We are a start-up that sells night patrols to depots, warehouses and solar parks. Our pilot customers have signed, and they want robots on their sites this season, not after a year of tooling. We need a wheeled security inspection robot that drives its round alone on asphalt, gravel and indoor floors. It sends normal and thermal pictures to a guard, lets him speak through it, and returns to a 48 V charging dock.

People walk where it works. It must stop before it reaches someone and also stop on touch. Anyone must be able to stop it from either side or from behind. A technician must reach the electronics and change the battery on site with hand tools.

A small special-machine builder will make 30 a year. It has two fitters, and €6,000 in all for tooling.

| Need | Target or limit |
|---|---|
| Width, for site doors | 800 mm at most |
| Height, cameras in any position | 1,350 mm at most |
| Turning on the spot | within a 1.3 m circle |
| Mass | 120 kg at most |
| Clearance under the body | 80 mm at least |
| Ramp, driving and parking | 15° |
| Rough ground | one wheel on a 50 mm stone, the other three still down |
| Speed | 1.3 m/s at least |
| Running time | 5 h at an average of 180 W |
| Cameras | two, up to 0.5 kg each |
| Camera height, looking level | 950 mm at least |
| Camera view | all round without unwinding; 80° up and down |
| Weather | rain up to 60° from vertical (IPX3) |
| Cost to build | €25,000 |

The designer's answer:

**What the rounds demand of each wheel**

I size everything at the 120 kg limit, so the robot weighs 1,177 N, or 294 N a wheel.

- Ramp: 1,177 × sin 15° = 305 N. With 5 % rolling drag that is about 360 N, or 15 N m a wheel.
- Braking from 1.5 m/s must fit inside the distance at which people are seen.
- Turning on the spot is the hard case, and it depends on the layout.

**Turning inside 1.3 m**

| Layout | Result |
|---|---|
| Steered front wheels | At 510 mm wheelbase and 30° of lock, the outer wheel runs on a 510 / sin 30° = 1,020 mm radius: a 2 m circle. Fails. |
| Two driven wheels and castors | Turns well, but small castors dig into gravel and stop at a 50 mm stone. |
| Four driven wheels, skid steering | Turns about its middle. It costs torque and tyre wear. Chosen. |

With 330 mm tyres, 510 mm wheelbase and 604 mm track, the tyre shoulders sweep 2 × √(403² + 359²) = 1,080 mm. Scrubbing at a friction of 0.8 takes 0.8 × 1,177 × 0.255 = 240 N m. At the half track of 0.302 m that is 199 N, or 33 N m, a wheel.

Each wheel gets a 48 V, 400 W servo motor with a 30:1 planetary reducer: 1.27 × 30 × 0.9 = 34 N m rated, with peaks limited to 60 N m. At 87 rpm it drives 1.5 m/s. A spring-applied brake of 1.1 N m holds about 33 N m at the wheel. Parking on the ramp needs 13.

The side loads of skidding should not pass through the reducer. The wheel therefore sits on its own hub shaft in two 6205 bearings, 27 mm between centres. Side force and overhung weight load the outer one with 235 × 165 / 27 + 294 × 62.5 / 27 = 2.1 kN, against about 7.8 kN static rating.

**Keeping four wheels down**

A stiff frame would lift a wheel on the 50 mm stone, and that wheel could no longer drive or brake. One wheel raised by 50 mm asks only 50 / 4 = 12.5 mm of each corner. Double wishbones, 120 mm between pivots, give 18 mm of bump and 25 mm of droop and keep the wheel upright.

At peak torque the ground pushes with 60 / 0.165 = 364 N. The lower wishbone takes 364 × 214 / 88 = 885 N lengthwise, so an A-shaped web braces its legs. Each pivot is a shoulder screw seated in a bored socket, which keeps bending out of the thread. A welded web joins each corner's two bulkheads to the chassis top.

**Eyes above a low, heavy chassis**

The battery lies between the axles, in a tub closed by a belly plate. Four slotted posts carry a top plate and the head, so the tower's cover carries none of the head's load. The tilt axis is at 1,080 mm. The sunshields reach 130 mm from it, so the highest point in any position is 1,210 mm.

Two pods share one hollow tilt shaft and balance each other across the head. For pan and tilt I weigh a belt against a worm. A belt needs current or a brake to hold still. A single-start worm at a 3.5° lead angle holds itself and runs from an ordinary stepper, which also suits the cost aim. Through 50:1 at about one third efficiency, 0.28 N m gives 4.7 N m; I rate it at 3.5. Half a kilogram 40 mm off the axis in each pod needs only 0.4. A clutch slips at 6 N m, which is 300 N on the teeth, and protects them from knocks. A slip ring makes pan endless. Tilt is driven to 90° each way, with pins at 95°.

**Thirty a year on €6,000 of tooling**

Injection moulds for the shell would use up the tooling money many times over. Printed nylon needs none and takes in ribs, bosses and gutters; the price is filling and painting by hand. Nose and tail are each printed as two halves. The tooling money goes to simple jigs and to one pattern and core box, for the head housing: its deep, curved inside would take long milling from a solid block, and the bores that place the tilt bearings must stay true to the worm.

| Pieces | Material | Process and what it asks |
|---|---|---|
| Chassis, bulkheads, tub, bumpers | mild steel S235 | laser, fold, weld, with sawn bumper tubes; bush seats reamed after welding |
| Wishbones, wheel carriers | aluminium 6061-T6 | milled; sockets and bores open to straight tools |
| Hub shafts | steel C45 | turned, keyway broached |
| Rails, posts | aluminium 6063-T6 | stock profile, sawn |
| Deck, lid, small plates | aluminium 5052-H32 | laser, some folded |
| Shell, tower cover, pods, shields | PA12 | powder printing, 3 mm main walls in shell and pods |
| Head housing | aluminium A356 | sand casting, 4.5 mm main wall, then milled |
| Pan base, pan plate, bearing caps | aluminium 6061-T6 | turned |
| Spindle, tilt shaft, clutch hubs | stainless steel 303 | turned |
| Worms | 42CrMo4 | turned, thread induction-hardened |
| Gaskets | foam, EPDM | laser from sheet |

Motors, drivers, worm wheels, bearings, dampers, tyres, battery, computer and sensors are bought.

**Stopping for people**

A flat scanner looks out of a slot in each end. Braking at 34 N m a wheel gives 824 N, or 6.9 m/s²: 0.16 m from 1.5 m/s, plus 0.23 m for an assumed 0.15 s of reaction. Down the ramp only 824 − 305 = 519 N brakes, so a stop takes 0.49 m, and a zone of 0.5 m would leave nothing for wet ground. The fast zone is therefore 1 m. Less the reaction, 0.775 m is left for braking, which takes 1.45 m/s², or a grip of (1.45 / 9.81 + sin 15°) / cos 15° = 0.42 on the ramp. Tests on a wet ramp must confirm that length or add to it. At 824 N the rear wheels stay down on the ramp only if the centre of mass lies below 1,177 × cos 15° × 0.255 / 824 = 0.35 m; its height must be worked out, and the braking torque lowered if it lies higher. Rubber edges at both ends stop it on touch. They yield 5.5 mm, which covers a stop from 0.03 m/s; from 0.3 m/s the reaction alone takes 45 mm. Scanners and edges block only their own direction, so it can back away. Three stop buttons cut the drives and apply the brakes through a two-channel controller. They sit on the tower, one on each side and one behind, within reach of someone standing. On the chassis sides they would be only 301 mm up and about 130 mm inboard of the tyres' outer faces, and one would have to stoop and reach in between the wheels.

**Rain and cables**

Foam seals the shell to the deck, the doors and the lid. The louvres rise inward, and the hood's vents have a gutter behind them. Each motor cable, 10 mm thick, crosses to the driver on the opposite side in a free half turn of 83 mm radius, so suspension travel bends it gently. The pods' leads run through the tilt shaft.

**Building and servicing it with two fitters**

Weld and coat the chassis. Fit drivers and switchgear through the belly opening. Fit the four corners as bench-built units, then end panels, bumpers and battery. Add the deck with its electronics and posts, then the shell ends, lid and tower. The head arrives complete; pods, doors and wheels follow.

Each side door comes off after four screws. The belly plate hangs on four slackened screws by keyholes, and slides out rearward with the battery once let down.

**Check against the brief**

| Target | Verdict |
|---|---|
| Width | met: 724 mm over the tyres |
| Height | met: 1,210 mm at the worst tilt |
| Turning circle | met: 1.08 m |
| Mass | not shown: specified at 95 kg; the pieces add up to about 109 kg, and the changes below must fit into the 11 kg left, so the first unit must be weighed with them |
| Clearance | met: 115 mm level, 97 mm at full bump, before tyre squash, which may take 17 mm |
| Ramp | torque and brakes suffice; grip to be tested |
| 50 mm stone | travel suffices: about 12.5 of 18 mm; the load left on each wheel is to be tested |
| Speed | met: 1.5 m/s |
| Running time | 960 Wh / 180 W = 5.3 h with a new battery; the draw is to be tested |
| Cameras | met: 0.5 kg each, by torque: 0.4 of 3.5 N m |
| Camera height, view | met: 1,080 mm; endless pan, 90° up and down, though the robot's own shell fills the steepest views down |
| Rain | to be tested |
| Stopping for people | on touch: missed at the sides, the tyres and the low bumpers, which have no rubber edge, and at the ends above about 0.03 m/s, where the rubber yields too little; before touch: missed for anyone lying down or close beside the shell, whom the scanners can't see; the rest to be tested, also on wet ground and down the ramp; the scanners have no stated safety level |
| Stop buttons | met: on both sides, 730 mm up, and behind, 722 mm up; the side ones are 362 − 136 = 226 mm inboard of the tyres' outer faces, and one reaches them over the shell; the rear one is 493 − 174 = 319 mm in from the tail's edge |
| Service with hand tools | provided for; to be tried on site |
| Driving alone, pictures, speech, dock | sensors, radio, speaker and dock contacts are drawn; software and dock are still to be made and tried |
| This season, 30 a year | not shown; delivery times and fitting hours must be worked out |
| Cost, tooling | not costed; printed covers, stock profile, worm drives and a single casting pattern serve them, but priced lists must be held against €25,000 and €6,000 |

Four more weak spots stay open. As the battery ages, the 5 h will go first, at 900 / 960 = 94 % of its capacity: it must be larger, or the buyer asked whether the 5 h may count for a new one only. The head counts steps from a home switch, so a slipped clutch goes unnoticed until it homes again; each axis needs a position sensor. In the last creep into the dock the front zone is off, and the rubber edge is the only guard; the lower edge described below must come first. The zoom camera must come out before the wiper's motor can.

**Tyres that can't feel a leg, scanners that can miss one**

Two more changes aren't in the model that follows yet. Both hold up its release, because people walk where it works.

- A rubber edge must run right round, low and outside the tyres, to guard feet at the dock too. It must yield as far as the robot runs on after touch, or the speed must come down. At 986 by 800 mm it sweeps 2 × √(493² + 400²) = 1,270 mm; how dock and battery get past it has to be worked out.
- Scanners certified for protecting people (PL d) must replace these and also watch the sides in a turn. From the end slots, about 420 mm up, they would miss anyone lying down or close beside the shell, so they need low places that see past tyres and rubber edge; whether the 800 mm width and the 1.3 m circle leave room for them is still open, and they also cost more.

design.py (build123d, millimetres) builds the pieces and their assembly, and ends with product, the parts list, where each made piece names the folder of its shop programs. Its other words: bodies: what moves as one, the first standing still; joins: how the copies of a body hold; joints: a tree, each at 0 in the pose drawn; stops: copies that meet at the end of a range; loops: pins that close a linkage; couples: gears, screws, belts and cables; rolls: how it runs on the floor; springs: their two ends; cables: drawn only; order: each copy with the way it comes from, and how far; show: about six seconds of the product at work; along: threaded on before the wire is fixed; yearly: how many are made in a year; spec: the ratings, loads, sizes and flows of such a product; drives: what moves each axis; tools: tool points with their payload. Part 1 of 6:

FILE: design.py
"""Wheeled security inspection robot: skid-steered off-road chassis, faceted shell, camera tower and twin-pod pan-tilt head.

X is forward, Y left, Z up; the origin is on the floor, midway between the wheels.
"""

import functools
import math

from build123d import *


# ---------------------------------------------------------------- sizes

X, Y, Z = Vector(1, 0, 0), Vector(0, 1, 0), Vector(0, 0, 1)
SIDES = (1, -1)
PITCH = {3: 0.5, 4: 0.7, 5: 0.8, 6: 1, 8: 1.25}  # ISO 261 coarse
CLEAR = {3: 3.4, 4: 4.5, 5: 5.5, 6: 6.6, 8: 9}  # ISO 273 medium
CLINCH = {4: 5.4, 5: 6.4}  # holes for self-clinching nuts
PILOT = 2.3  # for 2.9 tapping screws in PA12
LEAD_IN = 0.5
DOWEL = (4, 12)  # ISO 2338
FLAT_GASKET, FLAT_GASKET_GAP = 2, 1.7  # EPDM, free and screwed down

PAN, TILT = -38, 20
WHEEL_TURN = (7, 7, -94, -94)

# Wheels
WHEELBASE, TYRE_D = 510, 330
TRACK, TYRE_W = 604, 120
AXLE_Z = TYRE_D / 2
LUGS, LUG_HEIGHT = 15, 9
RIM_SEAT_R, RIM_FLANGE_R, RIM_WELL_R, RIM_HALF, RIM_DISC = 75, 82, 63, 48, 4
WHEEL_PCD, WHEEL_PILOT = 70, 40
CAP_D, CAP_FACE, CAP_PCD = 122, 34, 27
CENTRE_R, CENTRE_PLATE_R, CENTRE_T = 56, 42, 2

# Suspension
PIVOT_Y, ARM_LENGTH, PIVOT_Z = 108, 120, (126, 214)
KNUCKLE_Y = PIVOT_Y + ARM_LENGTH
PIVOT_D, BUSH_D, BUSH_FLANGE, END_PLAY = 10, 12, 1, 0.1
BUSH_PRESS, SHIM = 0.04, 0.5  # shims are picked in steps of 0.1 at assembly
CARRIER_HALF, CARRIER_T, CARRIER_LENGTH, CARRIER_BOSS_D = 45, 22, 69, 66
CARRIER_Y = KNUCKLE_Y - CARRIER_T / 2
LEG_IN, LEG_OUT, ARM_T = CARRIER_HALF + END_PLAY + BUSH_FLANGE, 64, 20
LEG_WAIST, BOSS_IN, ARM_WEB, ARM_WEB_T, ARM_FILLET = 53, 40, (80, 103), 6, 4  # the web's apex and outer edge
INNER_SHOULDER, OUTER_SHOULDER, INNER_SOCKET, OUTER_SOCKET = 20, 40, 10, 20  # the screws' shoulders, and how deep they sit in H7 sockets
SHOULDER_SCREWS = {8: (6, 11, 13, 5.5), 10: (8, 13, 16, 7)}  # ISO 7379: thread, its length, head, its height
BAY = LEG_OUT + SHIM + END_PLAY + BUSH_FLANGE
DROOP, BUMP = -12, 8.5
LOWER_EYE, UPPER_EYE, EYE_D, EYE_GAP, LUG_GAP, LUG_OUT = (KNUCKLE_Y, 246), (PIVOT_Y + 10, 316), 16, 14.2, 15, 20
EYE_PIN, EYE_BUSH, EYE_WASHER = 8, (10, 14), (6.4, 12, 1.6)  # the bush's outside and length; ISO 7089
DAMPER_LENGTH = math.dist(LOWER_EYE, UPPER_EYE)
DAMPER_NOSE, SPRING_SEAT = 50, 22
SPRING_WIRE, SPRING_D, SPRING_COILS, SPRING_FREE, SPRING_FITTED = 4.5, 37, 5.5, 89, 74

# Hub, measured outward from the carrier's inner face
HUB_BEARING = (25, 52, 15, 33.6)  # 6205: bore, outside, width, inner ring
HUB_SHOULDER, HUB_SPACER, HUB_SEAT = 15, 12, HUB_BEARING[0] + 0.01  # k5
INNER_SPACER, OUTER_SPACER = (HUB_BEARING[0] + 0.2, 32), (45, HUB_BEARING[1] - 0.2)
HUB_BEARINGS = (HUB_SHOULDER, HUB_SHOULDER + HUB_BEARING[2] + HUB_SPACER)
CIRCLIP_AT, CIRCLIP_GROOVE = HUB_BEARINGS[1] + HUB_BEARING[2], (55, 2.15)  # DIN 472
HUB_SEAL_AT, HUB_SEAL_D = 61, 32
HUB_END, HUB_FLANGE_D, HUB_FLANGE_T = 5, 90, 10
HUB_FACE = TRACK / 2 - RIM_DISC / 2 - CARRIER_Y
HUB_NOSE = HUB_FACE + 8
HUB_KEYED, HUB_RELIEF_D = 35, 19
MOTOR_FRAME, MOTOR_PILOT, MOTOR_PCD, MOTOR_SHAFT, MOTOR_KEY = 60, 50, 70, 14, 5  # 60 mm servo flange, DIN 6885 key
MOTOR_FLANGE, REDUCER_LENGTH, MOTOR_LENGTH, KEYWAY_R = 8, 85, 210, MOTOR_SHAFT / 2 + 2.1
MOTOR_SOCKET_Y, MOTOR_SOCKET_D, MOTOR_PLUG = 60, 17, (13, 26)  # from the robot's middle; its cable's height over the motor, and its reach
LOOP_X = (283, 305)  # where the left and the right motor cable begin their half turns

# Chassis
SHEET, BODY_T = 3, 2.5
CHASSIS_X, CHASSIS_TOP, BELLY = 413, 338, 136
CHASSIS_Y = 200
CHASSIS_UNDER, CHASSIS_INSIDE = CHASSIS_TOP - BODY_T, CHASSIS_Y - BODY_T
END_FLANGE_Y, END_FLANGE_Z = 188, 300
BULKHEAD_T, BULKHEAD_FOOT, SHELF_EDGE = 5, 115, 228
INNER_FACE = WHEELBASE / 2 - BAY
HANDLE_WAY = [(53, 200, 6), (72, 157, 6), (74, BELLY, 3)]
CHASSIS_SIDE = [*HANDLE_WAY, (112, BELLY, 6), (160, SHELF_EDGE, 6), (INNER_FACE, SHELF_EDGE, 3), (INNER_FACE, 304, 6), (330, 304, 6), (338, 252, 6), (385, 252, 10), (CHASSIS_X - 2 * BODY_T, 275, 10), (CHASSIS_X - 2 * BODY_T, CHASSIS_TOP + 1)]
WEB_Y, WEB_FOOT, WEB_SLOT, WEB_WINDOW = 88, 130, (35, 222), (42, 256, 308)  # half length and heights
GLAND_Y, GLAND_Z, KEY_WAY_D = 70, (312, 278, 246), 14
GLANDS = [(j * GLAND_Y, z) for z in GLAND_Z for j in SIDES]
BULKHEAD_WINDOW = [(72, 160, 15), (72, 205, 20), (84, 230, 20), (84, 326, 12)]
RISERS, RISER_D, RISER_LIP = [(-55, 0), (20, 0)], 36, 16  # cable ways to the deck
PANEL_T, PANEL_SCREWS, PANEL_SCREW_Z = 2, (-150, 0, 150), 315
SWITCH_AT, CHARGE_AT, RELEASE_AT, SWITCH_BODY, REAR_PANEL_Z = (92, 262), (-130, 272), (-80, 252), (44, 40), 228
TONGUE_Z, TONGUE_X, TONGUE_Y, DOCK_X, DOCK_SCREW_Y = 256, 465, 60, 436, 35
DOCK_STRIP, DOCK_PITCH, DOCK_Z = (22, 42), 32, 196
BUMPER_X, BUMPER_Z, BUMPER_D, BUMPER_WALL = 458, (158, 232), 22, 2
BUMPER_LENGTH, CHEEK_Y, FOOT_SCREWS = 380, 152, [(132, 182), (132, 206)]
FOOT_X = WHEELBASE / 2 + BAY + BULKHEAD_T
HANDLE_Z, HANDLE_BAR, HANDLE_LENGTH, HANDLE_SCREW_X = 147, 12, 196, 88
SKIRT = [(82, 257, 4), (108, 298, 4), (405, 308, 3), (405, CHASSIS_TOP - 1, 2)]
SKIRT_WINDOW = [(88, 296), (110, CHASSIS_TOP - 1)]
SKIRT_SCREWS = [(x, 318) for x in (-290, -220, 220, 290)]
SIDE_COVER = [*(p[:2] for p in HANDLE_WAY), (112, BELLY), (172, 251), (172, 299), (109, 297), (83, 256)]
SIDE_COVER_H, SIDE_COVER_BEVEL, SIDE_COVER_WALL, SIDE_SCREWS = 9, 7, 2, [(i * x, z) for x, z in ((82, 215), (90, 182)) for i in SIDES]
DEVICE_HOLE = 22.5  # IEC 60947-5-1 panel hole

# Battery tub
TUB_X, TUB_Y, TUB_Z, TUB_T = INNER_FACE - BULKHEAD_T, 92, 140, 2
FLOOR_Y, SHELF_Z = 114, 234
BATTERY, BATTERY_Z = (260, 170, 112), TUB_Z - FLAT_GASKET_GAP
BATTERY_PLUG, BATTERY_PLUG_AT = (45, 44, 16), (-104, -48, BATTERY[2] - 8)  # its face, in a recess of the battery's top
PLUG_LATCH, PLUG_BARB = (30, 1.5), (2, 6, 0.6)  # length and thickness; from, to and height
BATTERY_SCREWS = [(i * 110, j * 60) for i in SIDES for j in SIDES]
BELLY_OPENING, BELLY_PLATE, KEYHOLE, DRAIN_AT, DRAIN_D = (142, 89), (162, 113), (10.5, 9), (-136, 0), 6  # half sizes; a keyhole's eye and length
HANGER_SCREWS = [(i * 110, j * 104) for i in SIDES for j in SIDES]
PLAIN_SCREWS = [(0, j * 104) for j in SIDES] + [(i * 153, 0) for i in SIDES]
BELLY_SCREWS = HANGER_SCREWS + PLAIN_SCREWS
DRIVER, DRIVER_AT, DRIVER_SCREWS, DRIVER_PLUGS = (130, 76, 28), (75, 142), [(i * 52, j * 18) for i in SIDES for j in SIDES], (-40, 0, 40)
HUNG_UNITS = {"Contactor": ((44, 44, 52), (22, 56)), "Charge diode": ((36, 30, 20), (-108, 0)), "Precharge relay": ((30, 30, 25), (30, -55)), "Brake chopper": ((70, 40, 25), (-75, -55))}
FUSE_UNITS = {"Fuse block": ((90, 44, 32), (-47, 156)), "Drive fuse block": ((60, 40, 28), (60, 156))}  # they stand on the chassis top, behind the left door
FUSE_WELL, FUSE_WELL_RIM, FUSE_LAND = (-108, 108, 128, 184, 6), 8, 4

# Deck and tower frame
PROFILE, SLOT, SLOT_LIP, SLOT_WIDE, SLOT_DEPTH, PROFILE_CORE = 30, 8.2, 2.2, 16.5, 9, 6.8  # 30 x 30 profile, slot 8
POST_X, RAIL_Y, RAIL_LENGTH = (-120, 72), 100, 800
DECK_SCREWS, RAIL_SCREWS = (-365, *POST_X, 365), (-365, -212, 212, 365)
DECK_T, DECK_X, DECK_Y, DECK_CORNER, DECK_EAR = 4, 454, 232, 64, (88, 243)
DECK_Z, DECK_SEAL_W = CHASSIS_TOP + PROFILE, 10
DECK_TOP = DECK_Z + DECK_T
DECK_UNITS = {"Computer": ((150, 130, 62), (205, 0)), "Ethernet switch": ((150, 90, 30), (-235, 62)), "Router": ((100, 76, 30), (-225, -55)),
              "Converter 24 V": ((74, 60, 32), (-185, 165)), "Converter 12 V": ((74, 60, 32), (200, RAIL_Y)), "Converter 5 V": ((58, 40, 22), (205, 176)),
              "Amplifier": ((70, 50, 24), (195, -165)), "Inertial unit": ((36, 36, 20), (-22, 52)), "Safety controller": ((100, 50, 45), (-45, -150)),
              "Deck fuse block": ((56, 26, 25), (0, 212)), "Buffer battery": ((80, 56, 36), (200, -RAIL_Y)), "Head terminals": ((50, 30, 20), (-22, -50))}
UNIT_EAR, UNIT_EAR_T = 7, 3
BOARD_T, BOARD_LIFT = 1.6, 6
CHASSIS_BOARD, CHASSIS_BOARD_AT = (120, 76), (-200, -165)
CHASSIS_BOARD_HOLES = [(i * 55, j * 33) for i in SIDES for j in SIDES]
CHASSIS_PLUGS = {"supply": (-43, -30), "buffer": (-30, -31), "computer": (-16, -31), "battery": (-1, -31), "charging": (17, -31), "release": (37, -31),
                 "left drives": (-32, 31), "right drives": (3, 31), "contactor": (34, 31), "controller": (54, 0)}
ANTENNAS = [(i * 280, j * 175) for i in SIDES for j in SIDES]
FAN, FAN_T, FILTER_T, FAN_HOLES, FAN_BORE, DECK_FAN_AT = 80, 25, 5, 71.5, 76, (70, -172)
POSTS = [(x, j * 75) for x in POST_X for j in SIDES]
POST_FACE, POST_MID = POSTS[0][1] + PROFILE / 2, sum(POST_X) / 2
POST_SPAN, POST_THREAD = POST_X[1] - POST_X[0], 22
TOP_PLATE_Z, TOP_PLATE_T, TOP_PLATE = 893, 8, (-138, 116, 116)
MICROPHONE_AT, SPEAKER_ARM_H, SPEAKER_PLATE_T = (56, 0), 40, 4

# Shell
WALL, RIB = 3, 12
SHELL_X, SHELL_Z, SHELL_TOP, SHELL_CORNER = 463, 342, 553, 70
SLOT_X, SLOT_Z = 322, (405, 436)
WING = [(SHELL_Z, 240), (SLOT_Z[0], 240), (429, 234), (SLOT_Z[1], 240), (SHELL_TOP, 192)]  # height, half width
SHELL_SIDE = [(-SHELL_X, 478), (-266, 546), (-266, SHELL_TOP), (280, SHELL_TOP), (SHELL_X, 482)]
FLANK = [(SHELL_Z, 250), (445, 262), (500, 252), WING[-1]]  # height, half width
FLANK_EDGE = [(95, SHELL_Z), (96, 458), (130, 499), (146, 519), (260, 543), (264, SHELL_TOP)]
SEAM = [(102, SHELL_Z - 5), (103, 456), (138, 498), (153, 518), (153, SHELL_TOP + 20)]  # the doors' edges, mostly under the trims
DOOR_GAP, DOOR_SEAL_T = 1.4, 2
HOOD = [(482, 270, 460, 148), (549, 288, 439, 100)]  # height, rear, front, half width
VENTS, VENT_X, VENT_PITCH, VENT_W, VENT_LEAN = 15, 310, 8.6, 4, 19
GUTTER_Y, GUTTER_DRAIN = 88, (115, 487)
LEDGE_X, LEDGE_TOP, EDGE_Z, EDGE_T, EDGE_START = 482, 372, (343, 367), 11, 422
EDGE_LEAD, EDGE_LEAD_X = (45, 355), DECK_X + 3
HATCH, LID_SEAL = (246, 150), (10, 14)  # half sizes; width and free height
SHELL_DOWELS = [(300, 541), (-300, 526), *((i * x, z) for x, z in ((455, 455), (472, 355)) for i in SIDES)]
SLOT_POST, SLOT_POST_D = (352, 42), 8
TRIM = [((95, 346), (110, 346)), ((96, 445), (135, 436)), (FLANK_EDGE[1], (149, 459)), (FLANK_EDGE[2], (191, 499)), (FLANK_EDGE[3], (215, 512)), ((257, 542), (248, 526))]
TRIM_SCREW, TRIM_SEAT_Y, TRIM_INSERT_Y = (208, 523), 209, 202
DISPLAY, DISPLAY_PANEL = [(92, 10), (114, 70)], (150, 36, 8)  # half length, distance up the shoulder
RANGER_Z, RANGER_EYES, RANGER_EYE_D, RANGER_Y, RANGER_SCREWS = 466, 25, 16, 246, 54
TAIL_PLATE = [(-374, 462), (-333, 490), (-197, 494), (-258, 449)]
TAIL_BUTTON = (-296, 70)
BRACED_SCREWS = [(i * 345, j * 215) for i in SIDES for j in SIDES]
SIDE_FEET = [(i * x, j * y) for x, y in ((150, 215), (60, 227)) for i in SIDES for j in SIDES] + BRACED_SCREWS
END_FEET = [(i * 436, j * 110) for i in SIDES for j in SIDES]
SHELL_SCREWS = SIDE_FEET + END_FEET
CHIN_RIBS, CHIN_PLAY = (22, 66, 104, 140), 0.5
LEDGE_SCREW = (-470, CHIN_RIBS[-1])
BRACE_W, BRACE_T = 16, 2
SCANNER_X, SCANNER_D, SCANNER_Z, SCANNER_H, SCANNER_PCD = 405, 76, 393, 41, 56
LIDAR_X, LIDAR_D, LIDAR_BANDS, LIDAR_SEAT_T = 385, 103, (17, 64, 84), 3
LIDAR_PLUG, LIDAR_PLUG_Z = (14, 38), 9
LIDAR_SEAT_SCREWS, LIDAR_PCD = [(LIDAR_X + x, j * 66) for x in (-44, 36) for j in SIDES], 64
LID_X, LID_Y, LID_TOP, LID_T, LID_LIP = 268, 186, 565, 1.5, 10.5
LID_SCREWS = [(x, j * 168) for x in (-245, -175, 175, 245) for j in SIDES]
GNSS_AT = (-232, 0)

# Tower: height, rear, front, half width
TOWER = [(LID_TOP, -148, 150, 110), (578, -148, 150, 110), (728, -148, 98, 110), (853, -148, 98, 110), (890, -151, 137, 123)]
TOWER_CAP = [TOWER[-1], (904, -153, 148, 127), (907, -151, 146, 125)]
TOWER_R, TOWER_TOP, TOWER_WALL = 8, TOWER_CAP[-1][0], WALL + 0.3
CAP_GAP, CAP_LAP, UPSTAND = 2, 8, (4, 12)  # width and height
TOWER_SCREWS = [(i * 103, j * 117) for i in SIDES for j in SIDES]
CAP_SCREWS = [(x, j * y) for x, y in ((-126, 40), (104, 60)) for j in SIDES]
CAP_GASKET = (217, 227, 4)  # bore, outside, free thickness
GRILLE, GRILLE_X, LOUVRE_Z, LOUVRES, LOUVRE_PITCH, LOUVRE_GAP = 115, -13, 590, 14, 8.4, 4.6
LOUVRE_DEPTH, LOUVRE_RISE, GRILLE_Z, GRILLE_FRAME = 7, 5, 650, (71, 65.5, 10)  # the frame's half sizes and depth
GRILLE_FLANGE, GRILLE_PLAY = (68, 63.5, 2.5), 0.3  # the left grille comes off; half sizes and thickness
GRILLE_SCREWS = [(GRILLE_X + i * 63.5, GRILLE_Z + j * 45) for i in SIDES for j in SIDES]
GRILLE_GASKET, MAT_T = (8, 8), 10  # width and free thickness
DOME_Z, DOME_D, DOME_H, LENS_UP, LENS_D = 793, 118, 54, 14, 42
DOME_SLIT = (22, 1.5, -18)  # length, width and height
DOME_SCREWS = [(i * 42, v) for i in SIDES for v in (16, -24)]
FISHEYE_SEAT, FISHEYE_SCREW = 34, 27
TOWER_STOP, STOP_BOSS = (78, 722), (33, 10)  # beside the rear dome, with room for a palm
TOWER_STOP_X, TOWER_STOP_BODY = TOWER[0][1] - STOP_BOSS[1], 20
SIDE_STOP, SIDE_STOP_Y = (70, 730), TOWER[0][3] + STOP_BOSS[1]  # ahead of the side domes
LIDAR_PORT, HEAD_PORT, PORT_D = (0, 574), (-54, 876), 12
HEAD_PORT_X = 104

# Head; Z as in the robot, X along the line of sight
FOOT_D, FOOT_T, FOOT_PCD, BASE_PCD = 216, 6, 196, 110
BASE_D, BASE_TOP = 150, 956
BASE_BORE, BASE_FLOOR, PAN_SEAL = 124, 917, (120, 140, 7)  # the seal's land, and its recess in the base
PLUG_Z, PLUG_D = 936, 27
SPOT_FACE_D, SPOT_FACE_X, SOCKET_SEAL, SOCKET_GROOVE = 30, BASE_D / 2 - 2, (22, 1.5), (2, 1.15)  # the O-ring, and its groove in the flange
COLLAR_D, COLLAR_Z, NECK_D = 171, (957, 965, 980), 164
PLATE_TOP, NECK_BORE, COLLAR_PCD = 967, 154, 162.5
TILT_Z, BARREL_D, BARREL_Y, CROWN_R = 1080, 116, 78, 73
HOUSING = [(974, NECK_D / 2, NECK_D / 2, 2), (992, NECK_D / 2, NECK_D / 2, 2), (1010, 81.5, 81.5, 2.05), (1028, 80, 80.5, 2.25), (1045, 77.5, 79, 2.5), (1062, 75, 77.5, 2.8)]  # height, half length, half width, fullness
CAST_WALL, BARREL_WALL, BARREL_BORE, BARREL_PCD, BARREL_CAP_T = 4.5, 10, 60, 84, 6
BARREL_PAD_D = BARREL_D + 2 * CAST_WALL  # inside, behind each milled end of the barrel
SERVICE_X, SERVICE_Z, SERVICE_D, SERVICE_BORE, SERVICE_PCD, SERVICE_T = -83, 1048, 100, 78, 89, 2
HEAD_BEARING = (20, 42, 12, 27)  # 6004
HEAD_SEAT, JOURNAL_D = HEAD_BEARING[1] - 0.02, HEAD_BEARING[0] - 0.02  # N7 and g6
PAN_BEARINGS = (936, PLATE_TOP - HEAD_BEARING[2])
PAN_SPACER = (HEAD_BEARING[0] + 0.2, 26, PAN_BEARINGS[1] - PAN_BEARINGS[0] - HEAD_BEARING[2])
SHAFT_D, SHOULDER_D, SHAFT_FLAT, SHAFT_BORE = 20, 26, 9.2, 12.5
SPINDLE_FLANGE_D, SPINDLE_FLANGE_T, SPINDLE_PCD, SPINDLE_TOP, SPINDLE_PORT, SPINDLE_PORT_D = 54, 5, 42, 1009, 928.5, 10

# Worm drives, alike for pan and tilt
MODULE, TEETH, WORM_D, PRESSURE_ANGLE, BACKLASH = 0.8, 50, 13, 20, 0.04
WORM_LEAD = math.pi * MODULE
LEAD_ANGLE = math.degrees(math.atan(MODULE / WORM_D))
CENTRES = (MODULE * TEETH + WORM_D) / 2
FACE, CLUTCH_LENGTH, CLUTCH_D, CLUTCH_SET, CLUTCH_MAGNET = 8, 30, 30, 14, 24
CLUTCH_RING = (28, CLUTCH_D, 6)  # tolerance ring: groove, bore, width
BRACKET_FACE, BRACKET_PLATE, BRACKET_DROP, BRACKET_BASE, BRACKET_NEAR, BRACKET_WING = 24.5, 4, 30, 10, 10.5, 19
WORM_BEARING = (6, 17, 9, 12)  # 30/6, double-row angular contact
WORM_BEARING_FACE, WORM_BEARING_PROUD = 26, 0.2  # the outer ring stands proud of the post, so that the retainer clamps it
BRACKET_POST, BRACKET_STEP = (18, WORM_BEARING_FACE - WORM_BEARING_PROUD, 14), (15, 10.5)  # inner face, outer face, top; inner face and top
BRACKET_SCREW, BRACKET_DOWEL = (9, 15), (16, 12)  # along and beside the worm
RETAINER_BORE, RETAINER_SCREWS = 14, [(i * 7, i * 10) for i in SIDES]
WORM_HALF, WORM_NECK, WORM_END, WORM_TIP, WORM_SET, WORM_BORE = 8, 12.5, 20.5, 34.5, 16.5, 17.5
WORM_SHOULDER = WORM_BEARING_FACE - WORM_BEARING[2]
WORM_SEAT = WORM_BEARING[2] - WORM_BEARING_PROUD
STEPPER, STEPPER_LENGTH, STEPPER_PILOT, STEPPER_HOLES = 42, 34, 22, 31  # NEMA 17
PAN_WORM_Z, TILT_WORM_Z = PLATE_TOP + BRACKET_DROP, TILT_Z - CENTRES
PEDESTAL, PEDESTAL_Y, PEDESTAL_SCREW = (45, 25, TILT_WORM_Z - BRACKET_DROP - SHIM - PLATE_TOP), -35, 12
PEDESTAL_DOWELS = [(i * 17, PEDESTAL_Y + 7) for i in SIDES]
ARM_SHEET, ARM_SPACER, ARM_POST, ROTOR_TOP, ROTOR_FLATS, STATOR_SET = 2, 45, (32, -5), 1017, 5, 992
TILT_BEARING_Y = CENTRES + CLUTCH_LENGTH
TILT_SEAL, TILT_PORT_Y = (20, 35, 7), 14
SENSOR_R, WHEEL_WASHER = 25.5, (21, 34, 3)  # ISO 7092
TILT_RANGE, TILT_PIN, TILT_PIN_Y, TILT_PIN_ROOT, STOP_PIN = 95, (6, 20), 51.5, 7, (4, 16)
HEAD_BOARD = [(-31, -60), (-31, 60), (-44, 60), (-70, 26), (-70, -26), (-44, -60)]
HEAD_PLUGS = {**{name: (-35, y) for name, y in (("pan", 43), ("thermal", 30), ("zoom", 15), ("wiper", 0.5), ("ring", -20), ("tilt", -40))}, "pan home": (-62, -10), "tilt home": (-48, -44), "drives": (-54, 36)}
HEAD_BOARD_HOLES = [(-38, 54), (-38, -54), (-65, 0)]
BRIDGE_X, PAN_BRIDGES, WIPER_BRIDGE, TILT_BRIDGES = -45, (46, 36), 16, (-22, -33)  # the motor bridges on the head board
THERMAL_PAD = (10, 20, 7)  # as bought; under each stepper's bridges, squeezed between head board and pan plate

# Pods, about the tilt axis
POD_Y, POD_D, POD_REAR, POD_FRONT, POD_CAP_T = 141, 108, -97, 95, 6
TRUNNION_D, TRUNNION_Y = 102, 85
POD_HUB_D, POD_HUB, POD_HUB_PCD, POD_PAD_Y = 56, (85.5, 99.5), 38, 109
POD_CAP_PCD, POD_CAP_BOSS, GASKET_T, GASKET_GAP, HUB_GASKET = 94, 12, 3, 2, (14, 27)
RING_D, RING_T, WINDOW_D, WINDOW_T = 92, 5, 76, 3
CAMERA_SEAT, CAMERA_SCREWS = -26, (-12, 22)
SHIELD_R, SHIELD_T, SHIELD_SPAN = 56.5, 2, (-22, 132)
SHIELD_SIDE = [(-106, -40), (80, -40), (88, 14, 40), (118, 62), (-106, 62)]
SHIELD_SCREWS = [(-50, 4), (30, 4), (-70, 115), (62, 115)]
WIPER_AT, WIPER_LENGTH, WIPER_W, WIPER_PARK, WIPER_SWEEP = (13, -27), 55, 12, 172, 95
WIPER_LIFT, WIPER_T, WIPER_PRESS, WIPER_SEAL, WIPER_MOTOR = 3.5, 5, 0.8, (3, 6, 2), 32
PARK_REACH, PARK_POST_D = 52.5, 4
WIPER_CASE, WIPER_PLAY, WIPER_FACE = (12, 10), 0.3, POD_FRONT - RING_T - 0.5  # N20
SLED_X, SLED_FLOOR, SLED_WALL, SLED_PLAY, SLED_SCREW_DROP = (-84, 86), 5, 2, 0.25, 15.5  # the wiper motor's carrier
WIPER_PLUG, CAMERA_REARS = (14, 12, 5), (-25, -35)


# ---------------------------------------------------------------- sketches and features

def seat(at, way=Z, x=None):
    """A place whose Z points along way."""
    return Plane(origin=at, z_dir=way, x_dir=x).location


def polar(radius, angle):
    return radius * math.cos(math.radians(angle)), radius * math.sin(math.radians(angle))


def circle_of(pcd, count, start=0):
    return [polar(pcd / 2, start + 360 * k / count) for k in range(count)]


def square_of(pitch):
    return [(i * pitch / 2, j * pitch / 2) for i in SIDES for j in SIDES]


def mirrored(half):
    """An outline from its right half."""
    return [*half, *((-p[0], *p[1:]) for p in reversed(half))]


def oblong(u0, u1, v0, v1, radius=0):
    return [(u0, v0, radius), (u1, v0, radius), (u1, v1, radius), (u0, v1, radius)]


def between(rows, at):
    """The second column of rows, at a value of the first."""
    (a, p), (b, q) = next(((m, n) for m, n in zip(rows, rows[1:]) if at <= n[0]), rows[-2:])
    return p + (q - p) * (at - a) / (b - a)


def outline(points, inset=0):
    """A polygon; a third number rounds that corner."""
    turning = sum(a[0] * b[1] - b[0] * a[1] for a, b in zip(points, [*points[1:], points[0]]))
    with BuildSketch() as sketch:
        Polygon(*[p[:2] for p in (points if turning > 0 else points[::-1])], align=None)
        for radius in {p[2] for p in points if len(p) > 2 and p[2]}:
            corners = [p[:2] for p in points if len(p) > 2 and p[2] == radius]
            fillet([v for v in sketch.vertices() if any(math.dist((v.X, v.Y), c) < 1e-4 for c in corners)], radius)
        if inset:
            offset(amount=-inset, kind=Kind.INTERSECTION)
    return sketch.sketch


def prism(axis, points, start, end, mode=Mode.ADD, inset=0):
    """Extrudes an outline along X (points are y, z), Y (x, z) or Z (x, y)."""
    plane = Plane.YZ.offset(start) if axis is X else Plane.XZ.offset(-start) if axis is Y else Plane.XY.offset(start)
    extrude(plane * outline(points, inset), end - start, dir=axis, mode=mode)


def block(x0, x1, y0, y1, z0, z1, mode=Mode.ADD):
    prism(Z, oblong(x0, x1, y0, y1), z0, z1, mode)


def bosses(starts, way, d, length, mode=Mode.ADD):
    with Locations(*[seat(start, way) for start in starts]):
        Cylinder(d / 2, length, align=(Align.CENTER, Align.CENTER, Align.MIN), mode=mode)


def holes(starts, way, d, depth):
    bosses(starts, way, d, depth, Mode.SUBTRACT)


def tapped(starts, way, d, depth):
    """Blind threads; the tap drill goes three pitches deeper."""
    holes(starts, way, d, depth)
    holes(starts, way, round(d - PITCH[d] + 0.01, 1), depth + 3 * PITCH[d])


def countersinks(starts, way, d):
    """For ISO 10642 heads."""
    with Locations(*[seat(start, way) for start in starts]):
        Cone(1.12 * d + 0.05, d / 2, 0.62 * d + 0.05, align=(Align.CENTER, Align.CENTER, Align.MIN), mode=Mode.SUBTRACT)


def lead_ins(starts, way, d):
    """Chamfers at the mouths of bores."""
    with Locations(*[seat(start, way) for start in starts]):
        Cone(d / 2 + LEAD_IN, d / 2, LEAD_IN, align=(Align.CENTER, Align.CENTER, Align.MIN), mode=Mode.SUBTRACT)


def at_z(points, z):
    return [(u, v, z) for u, v in points]


def at_y(points, y):
    return [(u, y, v) for u, v in points]


def at_x(points, x):
    return [(x, u, v) for u, v in points]


def turned(profile, mode=Mode.ADD):
    """Revolves (radius, z) points about Z."""
    revolve(Plane.XZ * outline(profile), Axis.Z, mode=mode)


def folded(line, t):
    """The section of a sheet that is bent square at each corner of line; the metal lies to its left, and the inside radius is t."""
    ways = [(Vector(*b) - Vector(*a)).normalized() for a, b in zip(line, line[1:])]
    near, far = [], []
    for k, point in enumerate(line):
        before, after = ways[max(k - 1, 0)], ways[min(k, len(ways) - 1)]
        turn = round(before.cross(after).Z)
        across = Vector(*point) + (Z.cross(before) + Z.cross(after)) * (t if turn else t / 2)
        near.append((*point, {1: 2 * t, -1: t, 0: 0}[turn]))
        far.append((across.X, across.Y, {1: t, -1: 2 * t, 0: 0}[turn]))
    return near + far[::-1]


def make_ring(bore, outside, length):
    with BuildPart() as ring:
        turned(oblong(bore / 2, outside / 2, 0, length))
    return ring.part


# ---------------------------------------------------------------- wheels; Z is the axle, pointing outward

def make_tyre():
    r, half = TYRE_D / 2, TYRE_W / 2
    # A lug's ribs from the crown to the shoulder: angles of its two flanks, top and root as (radius, z)
    ribs = [((-15, -10), (r, -6), (r - 14, -6)), ((-9.5, -4), (r, 13), (r - 14, 12)), ((-4.5, 1.5), (r - 3, 31), (r - 17, 27)), ((-1.5, 5), (r - 8, 46), (r - 20, 37)),
            ((-0.5, 7), (r - 17, half - 3), (r - 24, 44)), ((0, 7.5), (r - 32, half), (r - 32, 50))]
    with BuildPart() as lug:
        loft([Face(Wire.make_polygon([(*polar(u, a), v) for (u, v), a in ((top, flanks[0]), (top, flanks[1]), (root, flanks[1]), (root, flanks[0]))])) for flanks, top, root in ribs], ruled=True)
    with BuildPart() as other_lug:
        add(lug.part.mirror(Plane.XY).rotate(Axis.Z, 180 / LUGS))
    with BuildPart() as tyre:
        crown, bead = r - LUG_HEIGHT, RIM_HALF - 2
        with BuildSketch(Plane.XZ):
            with BuildLine():
                Polyline((crown - 6, -38), (crown, -16), (crown, 16), (crown - 6, 38))
                for side in SIDES:
                    ThreePointArc((crown - 6, side * 38), (121, side * (half - 1)), (RIM_FLANGE_R + 0.5, side * bead))
                    Line((RIM_FLANGE_R + 0.5, side * bead), (RIM_SEAT_R, side * bead))
                Line((RIM_SEAT_R, bead), (RIM_SEAT_R, -bead))
            make_face()
        revolve(axis=Axis.Z)
        with PolarLocations(0, LUGS):
            add([lug.part, other_lug.part])
        turned([(RIM_SEAT_R - 1, -36), (116, -50), (crown - 14, -24), (crown - 14, 24), (116, 50), (RIM_SEAT_R - 1, 36)], Mode.SUBTRACT)
    return tyre.part


def make_rim():
    half = [(RIM_WELL_R, RIM_DISC / 2), (RIM_WELL_R, 28), (68, 32), (68, 38), (73, 41), (73, RIM_HALF, 2), (RIM_FLANGE_R, RIM_HALF), (RIM_FLANGE_R, RIM_HALF - 2), (RIM_SEAT_R, RIM_HALF - 2), (RIM_SEAT_R, 36), (RIM_WELL_R + 2, 26)]
    with BuildPart() as rim:
        turned([(WHEEL_PILOT / 2, RIM_DISC / 2), *half, *((r, -z, *more) for r, z, *more in reversed(half)), (WHEEL_PILOT / 2, -RIM_DISC / 2)])
        holes(at_z(circle_of(WHEEL_PCD, 4, 45), -RIM_DISC), Z, CLEAR[8], 2 * RIM_DISC)
    return rim.part


def make_hub_cap():
    r, foot = CAP_D / 2, HUB_NOSE - HUB_FACE - RIM_DISC / 2
    with BuildPart() as cap:
        turned([(8, foot), (19, foot), (19, CAP_FACE - WALL, 3), (r - WALL, CAP_FACE - WALL), (r - WALL, CAP_FACE - 12), (r, CAP_FACE - 12), (r, CAP_FACE, 4), (0, CAP_FACE), (0, CAP_FACE - WALL), (8, CAP_FACE - WALL)])
        holes(at_z(circle_of(CAP_PCD, 3, 60), foot), Z, CLEAR[4], CAP_FACE)
    return cap.part


def make_triangle(radius):
    with BuildPart() as plate:
        prism(Z, [(*p, 2) for p in circle_of(2 * radius, 3)], 0, CENTRE_T)
        holes(at_z(circle_of(CAP_PCD, 3, 60), 0), Z, CLEAR[4], CENTRE_T)
    return plate.part


def make_wheel_centre():
    return make_triangle(CENTRE_R)


def make_centre_plate():
    return make_triangle(CENTRE_PLATE_R)


def hub_shaft_profiles():
    """Outside and bore, from the motor's end."""
    seat_r, flange = HUB_SEAT / 2, HUB_FACE - HUB_FLANGE_T
    outside = [(seat_r - 1.2, HUB_END), (seat_r, HUB_END + 1.2), (seat_r, CIRCLIP_AT), (HUB_SEAL_D / 2 - 1, CIRCLIP_AT), (HUB_SEAL_D / 2, CIRCLIP_AT + 2), (HUB_SEAL_D / 2, flange),
               (HUB_FLANGE_D / 2 - LEAD_IN, flange), (HUB_FLANGE_D / 2, flange + LEAD_IN), (HUB_FLANGE_D / 2, HUB_FACE), (WHEEL_PILOT / 2 - 0.05, HUB_FACE), (WHEEL_PILOT / 2 - 0.05, HUB_NOSE - 1), (WHEEL_PILOT / 2 - 1.05, HUB_NOSE)]
    bore = [(MOTOR_SHAFT / 2 + LEAD_IN, HUB_END), (MOTOR_SHAFT / 2, HUB_END + LEAD_IN), (MOTOR_SHAFT / 2, HUB_KEYED), (HUB_RELIEF_D / 2, HUB_KEYED + 1.5), (HUB_RELIEF_D / 2, HUB_NOSE)]
    return outside, bore


def make_hub_shaft():
    outside, bore = hub_shaft_profiles()
    with BuildPart() as shaft:
        turned(outside + bore[::-1])
        block(0, KEYWAY_R, -MOTOR_KEY / 2, MOTOR_KEY / 2, HUB_END, HUB_KEYED + 2, Mode.SUBTRACT)
        holes(at_z(circle_of(WHEEL_PCD, 4, 45), HUB_FACE), -Z, 8, HUB_FLANGE_T)
        tapped(at_z(circle_of(CAP_PCD, 3, 60), HUB_NOSE), -Z, 4, 10)
    return shaft.part


def make_inner_spacer():
    return make_ring(*INNER_SPACER, HUB_SPACER)


def make_outer_spacer():
    return make_ring(*OUTER_SPACER, HUB_SPACER)


# ---------------------------------------------------------------- suspension

def carrier_outline():
    low, high, eye = PIVOT_Z[0] - AXLE_Z - 11, PIVOT_Z[1] - AXLE_Z + 11, LOWER_EYE[1] - AXLE_Z
    return mirrored([(CARRIER_HALF, low, 2), (CARRIER_HALF, high, 2), (LUG_OUT, high, 7), (LUG_OUT, eye + 10, 2), (EYE_GAP / 2, eye + 10, 2), (EYE_GAP / 2, eye - 16, 6.5)])


def carrier_pivots(side):
    return [(side * CARRIER_HALF, z - AXLE_Z, CARRIER_T / 2) for z in PIVOT_Z]


def make_wheel_carrier():
    """Y up, Z along the axle from the motor's face."""
    groove_d, groove_w = CIRCLIP_GROOVE
    eye = (0, LOWER_EYE[1] - AXLE_Z, CARRIER_T / 2)
    with BuildPart() as carrier:
        prism(Z, carrier_outline(), 0, CARRIER_T)
        bosses([(0, 0, 0)], Z, CARRIER_BOSS_D, CARRIER_LENGTH)
        turned([(0, 0), (MOTOR_PILOT / 2, 0), (MOTOR_PILOT / 2, 4), (22, 4), (22, HUB_SHOULDER), (HUB_BEARING[1] / 2, HUB_SHOULDER), (HUB_BEARING[1] / 2, CARRIER_LENGTH - LEAD_IN), (HUB_BEARING[1] / 2 + LEAD_IN, CARRIER_LENGTH), (0, CARRIER_LENGTH)], Mode.SUBTRACT)
        holes([(0, 0, CIRCLIP_AT)], Z, groove_d, groove_w)
        tapped(at_z(circle_of(MOTOR_PCD, 4, 45), 0), Z, 5, 11)
        for side in SIDES:
            tapped(carrier_pivots(side), -side * X, 8, OUTER_SOCKET + 15)
            holes(carrier_pivots(side), -side * X, PIVOT_D, OUTER_SOCKET)
            lead_ins(carrier_pivots(side), -side * X, PIVOT_D)
            holes([eye], side * X, EYE_PIN, LUG_OUT)
    return carrier.part


def wishbone_outline():
    end, (apex, edge) = ARM_T / 2, ARM_WEB
    half = [(BOSS_IN, end, 12), (BOSS_IN, -end, 1.5), (LEG_OUT, -end, 1.5), (LEG_OUT, ARM_LENGTH + end, 1.5), (LEG_IN, ARM_LENGTH + end, 1.5), (LEG_IN, edge, 7)]
    return [(0, apex, 16), *mirrored(half)]


def wishbone_pocket():
    """Open at both ends."""
    end, edge = ARM_T / 2, ARM_WEB[1]
    return mirrored([(BOSS_IN, -3 * end, 8), (BOSS_IN, end + 6, 12), (LEG_WAIST, end + 24, 12), (LEG_WAIST, edge - 18, 12), (LEG_IN, edge - 4, 12), (LEG_IN, ARM_LENGTH + 3 * end, 8)])


def make_wishbone():
    """Y outward from the inner pivot. An A-shaped web braces the legs; it lies low on -Z to pass the motor."""
    with BuildPart() as arm:
        prism(Z, wishbone_outline(), -ARM_T / 2, ARM_T / 2)
        with BuildPart(mode=Mode.SUBTRACT) as pocket:
            prism(Z, wishbone_pocket(), ARM_WEB_T - ARM_T / 2, ARM_T)
            fillet(pocket.faces().sort_by(Axis.Z)[0].edges(), ARM_FILLET)
        holes([(-LEG_OUT, 0, 0)], X, 8, 2 * LEG_OUT)
        for side in SIDES:
            holes([(side * LEG_OUT, 0, 0)], -side * X, PIVOT_D, INNER_SOCKET)
            lead_ins([(side * LEG_OUT, 0, 0)], -side * X, PIVOT_D)
        holes([(-LEG_OUT, ARM_LENGTH, 0)], X, BUSH_D, 2 * LEG_OUT)
    return arm.part


def make_coil_spring():
    return make_ring(SPRING_D - 2 * SPRING_WIRE, SPRING_D, SPRING_FITTED)


def damper_line(angle):
    """From eye to eye, when the wishbones have swung up by angle."""
    return Vector(PIVOT_Y, LOWER_EYE[1]) + Vector(polar(ARM_LENGTH, angle)) - Vector(UPPER_EYE)


def damper_stroke(angle):
    return damper_line(angle).length - DAMPER_LENGTH


def damper_swing(angle):
    return math.copysign(damper_line(angle).get_angle(damper_line(0)), angle)


# ---------------------------------------------------------------- chassis

def make_chassis_body():
    with BuildPart() as body:
        prism(X, folded([(CHASSIS_Y, BELLY), (CHASSIS_Y, CHASSIS_TOP), (-CHASSIS_Y, CHASSIS_TOP), (-CHASSIS_Y, BELLY)], BODY_T), -CHASSIS_X, CHASSIS_X)
        prism(Y, mirrored(CHASSIS_SIDE), -CHASSIS_Y, CHASSIS_Y, Mode.INTERSECT)
        prism(Y, folded([(CHASSIS_X, END_FLANGE_Z), (CHASSIS_X, CHASSIS_TOP), (-CHASSIS_X, CHASSIS_TOP), (-CHASSIS_X, END_FLANGE_Z)], BODY_T), -END_FLANGE_Y, END_FLANGE_Y)
        holes([(x, j * RAIL_Y, CHASSIS_TOP) for x in RAIL_SCREWS for j in SIDES], -Z, CLEAR[6], BODY_T)
        holes(at_z(RISERS, CHASSIS_TOP), -Z, RISER_D, BODY_T)
        holes(at_z(ears_of(HUNG_UNITS) + ears_of(FUSE_UNITS), CHASSIS_TOP), -Z, CLINCH[4], BODY_T)
        # The fuse blocks' terminals reach down into the tub
        for (length, width, _), (x, y) in FUSE_UNITS.values():
            u, v = length / 2 - FUSE_LAND, width / 2 - FUSE_LAND
            prism(Z, oblong(x - u, x + u, y - v, y + v, 3), CHASSIS_UNDER, CHASSIS_TOP, Mode.SUBTRACT)
        # The scanners' inner screws come out through the top
        holes([(x, y, CHASSIS_TOP) for x, y in scanner_screws() if abs(x) < CHASSIS_X], -Z, 8, BODY_T)
        for side in SIDES:
            holes(at_y(SKIRT_SCREWS + SIDE_SCREWS, side * CHASSIS_Y), -side * Y, 3, BODY_T)
            holes([(i * HANDLE_SCREW_X, side * CHASSIS_Y, HANDLE_Z) for i in SIDES], -side * Y, CLEAR[5], BODY_T)
            holes([(side * CHASSIS_X, y, PANEL_SCREW_Z) for y in PANEL_SCREWS], -side * X, CLINCH[5], BODY_T)
            holes([(side * CHASSIS_X, j * UPPER_EYE[0], UPPER_EYE[1]) for j in SIDES], -side * X, KEY_WAY_D - 4, BODY_T)
    return body.part


def bulkhead_blank(flank):
    """flank: its outline from the foot to the chassis wall."""
    half = [(PIVOT_Y - 28, TUB_Z, 8), (PIVOT_Y - 13, BULKHEAD_FOOT, 6), (PIVOT_Y + 13, BULKHEAD_FOOT, 6), *flank, (CHASSIS_INSIDE, CHASSIS_UNDER - BODY_T), (CHASSIS_INSIDE - BODY_T, CHASSIS_UNDER)]
    with BuildPart() as plate:
        prism(X, mirrored(half), 0, BULKHEAD_T)
        holes([(0, j * PIVOT_Y, z) for j in SIDES for z in PIVOT_Z], X, BUSH_D, BULKHEAD_T)
    return plate.part


def make_inner_bulkhead():
    """Closes the battery tub."""
    with BuildPart() as plate:
        add(bulkhead_blank([(PIVOT_Y + 13, SHELF_EDGE, 8), (CHASSIS_INSIDE, SHELF_EDGE)]))
        holes(at_x(GLANDS, 0), X, 20, BULKHEAD_T)
    return plate.part


def make_outer_bulkhead():
    """Carries the bumper."""
    with BuildPart() as plate:
        add(bulkhead_blank([(PIVOT_Y + 28, TUB_Z, 8), (172, TUB_Z, 8), (172, 270, 8), (CHASSIS_INSIDE, 300, 6)]))
        prism(X, mirrored(BULKHEAD_WINDOW), 0, BULKHEAD_T, Mode.SUBTRACT)
        for j in SIDES:
            prism(X, oblong(j * 104, j * 154, 238, 294, 12), 0, BULKHEAD_T, Mode.SUBTRACT)
            holes([(0, j * UPPER_EYE[0], UPPER_EYE[1])], X, KEY_WAY_D + 2, BULKHEAD_T)
            holes([(0, j * y, z) for y, z in FOOT_SCREWS], X, 5, BULKHEAD_T)
    return plate.part


def make_bay_web():
    """Ties a corner's two bulkheads and the chassis top into a box, which takes the wishbones' thrust; it straddles the motor"""
    (slot, crown), (window, low, high) = WEB_SLOT, WEB_WINDOW
    with BuildPart() as web:
        prism(Y, mirrored([(slot, crown, 20), (slot, WEB_FOOT, 6), (BAY, WEB_FOOT), (BAY, CHASSIS_UNDER)]), 0, BODY_T)
        prism(Y, oblong(-window, window, low, high, 20), 0, BODY_T, Mode.SUBTRACT)
    return web.part


def make_damper_lug():
    rise, reach = CHASSIS_UNDER - UPPER_EYE[1], WEB_Y + BODY_T - UPPER_EYE[0]
    with BuildPart() as lug:
        prism(X, [(reach, rise - 4), (reach, -4), (-8, -11, 8), (11, -11, 11), (11, rise), (reach + 4, rise)], 0, BULKHEAD_T)
        holes([(0, 0, 0)], X, EYE_PIN, BULKHEAD_T)
    return lug.part


def make_rear_panel():
    """Drawn facing +X."""
    with BuildPart() as panel:
        prism(X, mirrored([(125, REAR_PANEL_Z, 8), (196, 275, 8), (196, CHASSIS_UNDER, 3)]), 0, PANEL_T)
        holes([(0, y, PANEL_SCREW_Z) for y in PANEL_SCREWS], X, CLEAR[5], PANEL_T)
        holes([(0, -y, z) for y, z in (SWITCH_AT, CHARGE_AT, RELEASE_AT)], X, DEVICE_HOLE, PANEL_T)
    return panel.part


def make_front_panel():
    """Its tongue carries the dock contacts."""
    with BuildPart() as panel:
        prism(Y, folded([(0, CHASSIS_UNDER), (0, TONGUE_Z), (TONGUE_X - CHASSIS_X, TONGUE_Z)], PANEL_T), -TONGUE_Y, TONGUE_Y)
        prism(X, mirrored([(180, TONGUE_Z + 12, 8), (196, 280, 8), (196, CHASSIS_UNDER, 3)]), 0, PANEL_T)
        holes([(0, y, PANEL_SCREW_Z) for y in PANEL_SCREWS], X, CLEAR[5], PANEL_T)
        holes([(DOCK_X - CHASSIS_X, j * DOCK_SCREW_Y, TONGUE_Z) for j in SIDES], Z, CLEAR[5], PANEL_T)
    return panel.part


def make_bumper_foot():
    with BuildPart() as foot:
        prism(X, oblong(120, 168, 142, 220, 5), 0, BULKHEAD_T)
        holes(at_x(FOOT_SCREWS, 0), X, CLEAR[5], BULKHEAD_T)
    return foot.part

def make_cheek(strut, post):
    low, high = BUMPER_Z
    root, half = FOOT_X + BULKHEAD_T, BULKHEAD_T / 2
    with BuildPart() as cheek:
        prism(Y, [(root, low - 9), (BUMPER_X, low - 9), (BUMPER_X, low + 9), (root + 70, low + 9, 15), (root + 12, 213), (root, 213)], -half, half)
        block(BUMPER_X - post / 2, BUMPER_X + post / 2, -half, half, low, high)
        if strut:
            block(root, BUMPER_X, -half, half, *strut)
        bosses([(BUMPER_X, -half, z) for z in BUMPER_Z], Y, BUMPER_D + 12, BULKHEAD_T)
        holes([(BUMPER_X, -half, z) for z in BUMPER_Z], Y, BUMPER_D + 0.4, BULKHEAD_T)
    return cheek.part


def make_front_cheek():
    return make_cheek((184, 206), 24)


def make_rear_cheek():
    return make_cheek(None, 17)


def make_bumper_tube():
    return make_ring(BUMPER_D - 2 * BUMPER_WALL, BUMPER_D, BUMPER_LENGTH)


def make_handle_bar():
    half = HANDLE_BAR / 2
    with BuildPart() as bar:
        block(-HANDLE_LENGTH / 2, HANDLE_LENGTH / 2, -half, half, -half, half)
        holes([(i * HANDLE_SCREW_X, -half, 0) for i in SIDES], Y, 5, HANDLE_BAR)
    return bar.part


def make_skirt():
    with BuildPart() as skirt:
        prism(Y, mirrored(SKIRT), 0, SHEET)
        prism(Y, mirrored(SKIRT_WINDOW), 0, SHEET, Mode.SUBTRACT, -0.3)
        holes(at_y(SKIRT_SCREWS, 0), Y, 4, SHEET)
    return skirt.part


def make_skirt_window():
    with BuildPart() as window:
        prism(Y, mirrored(SKIRT_WINDOW), 0, SHEET)
    return window.part


def make_side_cover():
    """The bevelled panel between the wheels."""
    edge, wall, height = mirrored(SIDE_COVER), SIDE_COVER_WALL, SIDE_COVER_H
    rim, face = 1.3 * wall, SIDE_COVER_BEVEL + wall * (1.3 - SIDE_COVER_BEVEL / height)
    handle = at_y([(i * HANDLE_SCREW_X, HANDLE_Z) for i in SIDES], 0)
    with BuildPart() as cover:
        loft([Plane.XZ * outline(edge), Plane.XZ.offset(-height) * outline(edge, SIDE_COVER_BEVEL)], ruled=True)
        with BuildPart(mode=Mode.SUBTRACT):
            loft([Plane.XZ * outline(edge, rim), Plane.XZ.offset(wall - height) * outline(edge, face)], ruled=True)
            holes(at_y(SIDE_SCREWS, 0), Y, 10, height)
            holes(handle, Y, 15, height)
        holes(at_y(SIDE_SCREWS, 0), Y, CLEAR[3], height)
        holes(at_y(SIDE_SCREWS, height - 2), Y, 6.2, 2)
        holes(handle, Y, 11, height)
    return cover.part


# ---------------------------------------------------------------- battery tub

def unit_screws(size, at):
    """The two ears of a boxed unit."""
    return [(at[0] + i * (size[0] / 2 + UNIT_EAR), at[1]) for i in SIDES]


def driver_screws():
    """Under the left shelf."""
    return [(i * DRIVER_AT[0] + u, DRIVER_AT[1] + v) for i in SIDES for u, v in DRIVER_SCREWS]


def chassis_board_screws():
    return [(CHASSIS_BOARD_AT[0] + u, CHASSIS_BOARD_AT[1] + v) for u, v in CHASSIS_BOARD_HOLES]


def ears_of(units):
    return [p for unit in units.values() for p in unit_screws(*unit)]


def make_tub_side():
    """The wall beside the battery and the shelf for two drivers; pivots and handle lie outside it."""
    with BuildPart() as side:
        prism(X, folded([(CHASSIS_INSIDE, SHELF_Z + TUB_T), (TUB_Y, SHELF_Z + TUB_T), (TUB_Y, TUB_Z + BODY_T)], TUB_T), -TUB_X, TUB_X)
        holes(at_z(driver_screws(), SHELF_Z), Z, CLEAR[4], TUB_T)
    return side.part


def belly_outline(size, radius):
    return oblong(-size[0], size[0], -size[1], size[1], radius)


def make_tub_floor():
    with BuildPart() as floor:
        prism(Z, belly_outline((TUB_X, FLOOR_Y), 0), 0, BODY_T)
        prism(Z, belly_outline(BELLY_OPENING, 8), 0, BODY_T, Mode.SUBTRACT)
        holes(at_z(BELLY_SCREWS, 0), Z, CLINCH[5], BODY_T)
    return floor.part


def make_belly_gasket():
    with BuildPart() as gasket:
        prism(Z, belly_outline(BELLY_PLATE, 12), 0, FLAT_GASKET)
        prism(Z, belly_outline(BELLY_OPENING, 8), 0, FLAT_GASKET, Mode.SUBTRACT)
        holes(at_z(BELLY_SCREWS, 0), Z, CLEAR[5], FLAT_GASKET)
    return gasket.part


def make_belly_plate():
    """Hangs by its keyholes on four slackened screws until it is pushed forward. Let down, it slides out rearward with the battery, whose plug is then pulled."""
    eye, length = KEYHOLE
    with BuildPart() as plate:
        with BuildSketch():
            add(outline(belly_outline(BELLY_PLATE, 12)))
            with Locations(*[(x - length / 2, y) for x, y in HANGER_SCREWS]):
                SlotCenterToCenter(length, CLEAR[5], mode=Mode.SUBTRACT)
            with Locations(*[(x - length, y) for x, y in HANGER_SCREWS]):
                Circle(eye / 2, mode=Mode.SUBTRACT)
        extrude(amount=SHEET)
        holes(at_z(BATTERY_SCREWS, 0), Z, CLEAR[6], SHEET)
        holes(at_z(PLAIN_SCREWS, 0), Z, CLEAR[5], SHEET)
        holes(at_z([DRAIN_AT], 0), Z, DRAIN_D, SHEET)
    return plate.part


def make_fuse_well():
    """Bonded to the chassis top round the fuse blocks and sealed to a window in the deck, through which the fuses are changed."""
    top = PROFILE - GASKET_GAP
    with BuildPart() as well:
        prism(Z, oblong(*FUSE_WELL), 0, top, inset=-WALL)
        for z in (0, top - WALL):
            prism(Z, oblong(*FUSE_WELL), z, z + WALL, inset=-FUSE_WELL_RIM)
        prism(Z, oblong(*FUSE_WELL), 0, top, Mode.SUBTRACT)
    return well.part


def make_well_gasket():
    with BuildPart() as gasket:
        prism(Z, oblong(*FUSE_WELL), 0, GASKET_T, inset=-FUSE_WELL_RIM)
        prism(Z, oblong(*FUSE_WELL), 0, GASKET_T, Mode.SUBTRACT)
    return gasket.part


def chassis_board_outline():
    length, width = CHASSIS_BOARD
    return [p[:2] for p in oblong(-length / 2, length / 2, -width / 2, width / 2)]


def make_board(edge, screws):
    with BuildPart() as board:
        prism(Z, edge, 0, BOARD_T)
        holes(at_z(screws, 0), Z, 3.2, BOARD_T)
    return board.part


def make_chassis_board():
    return make_board(chassis_board_outline(), CHASSIS_BOARD_HOLES)
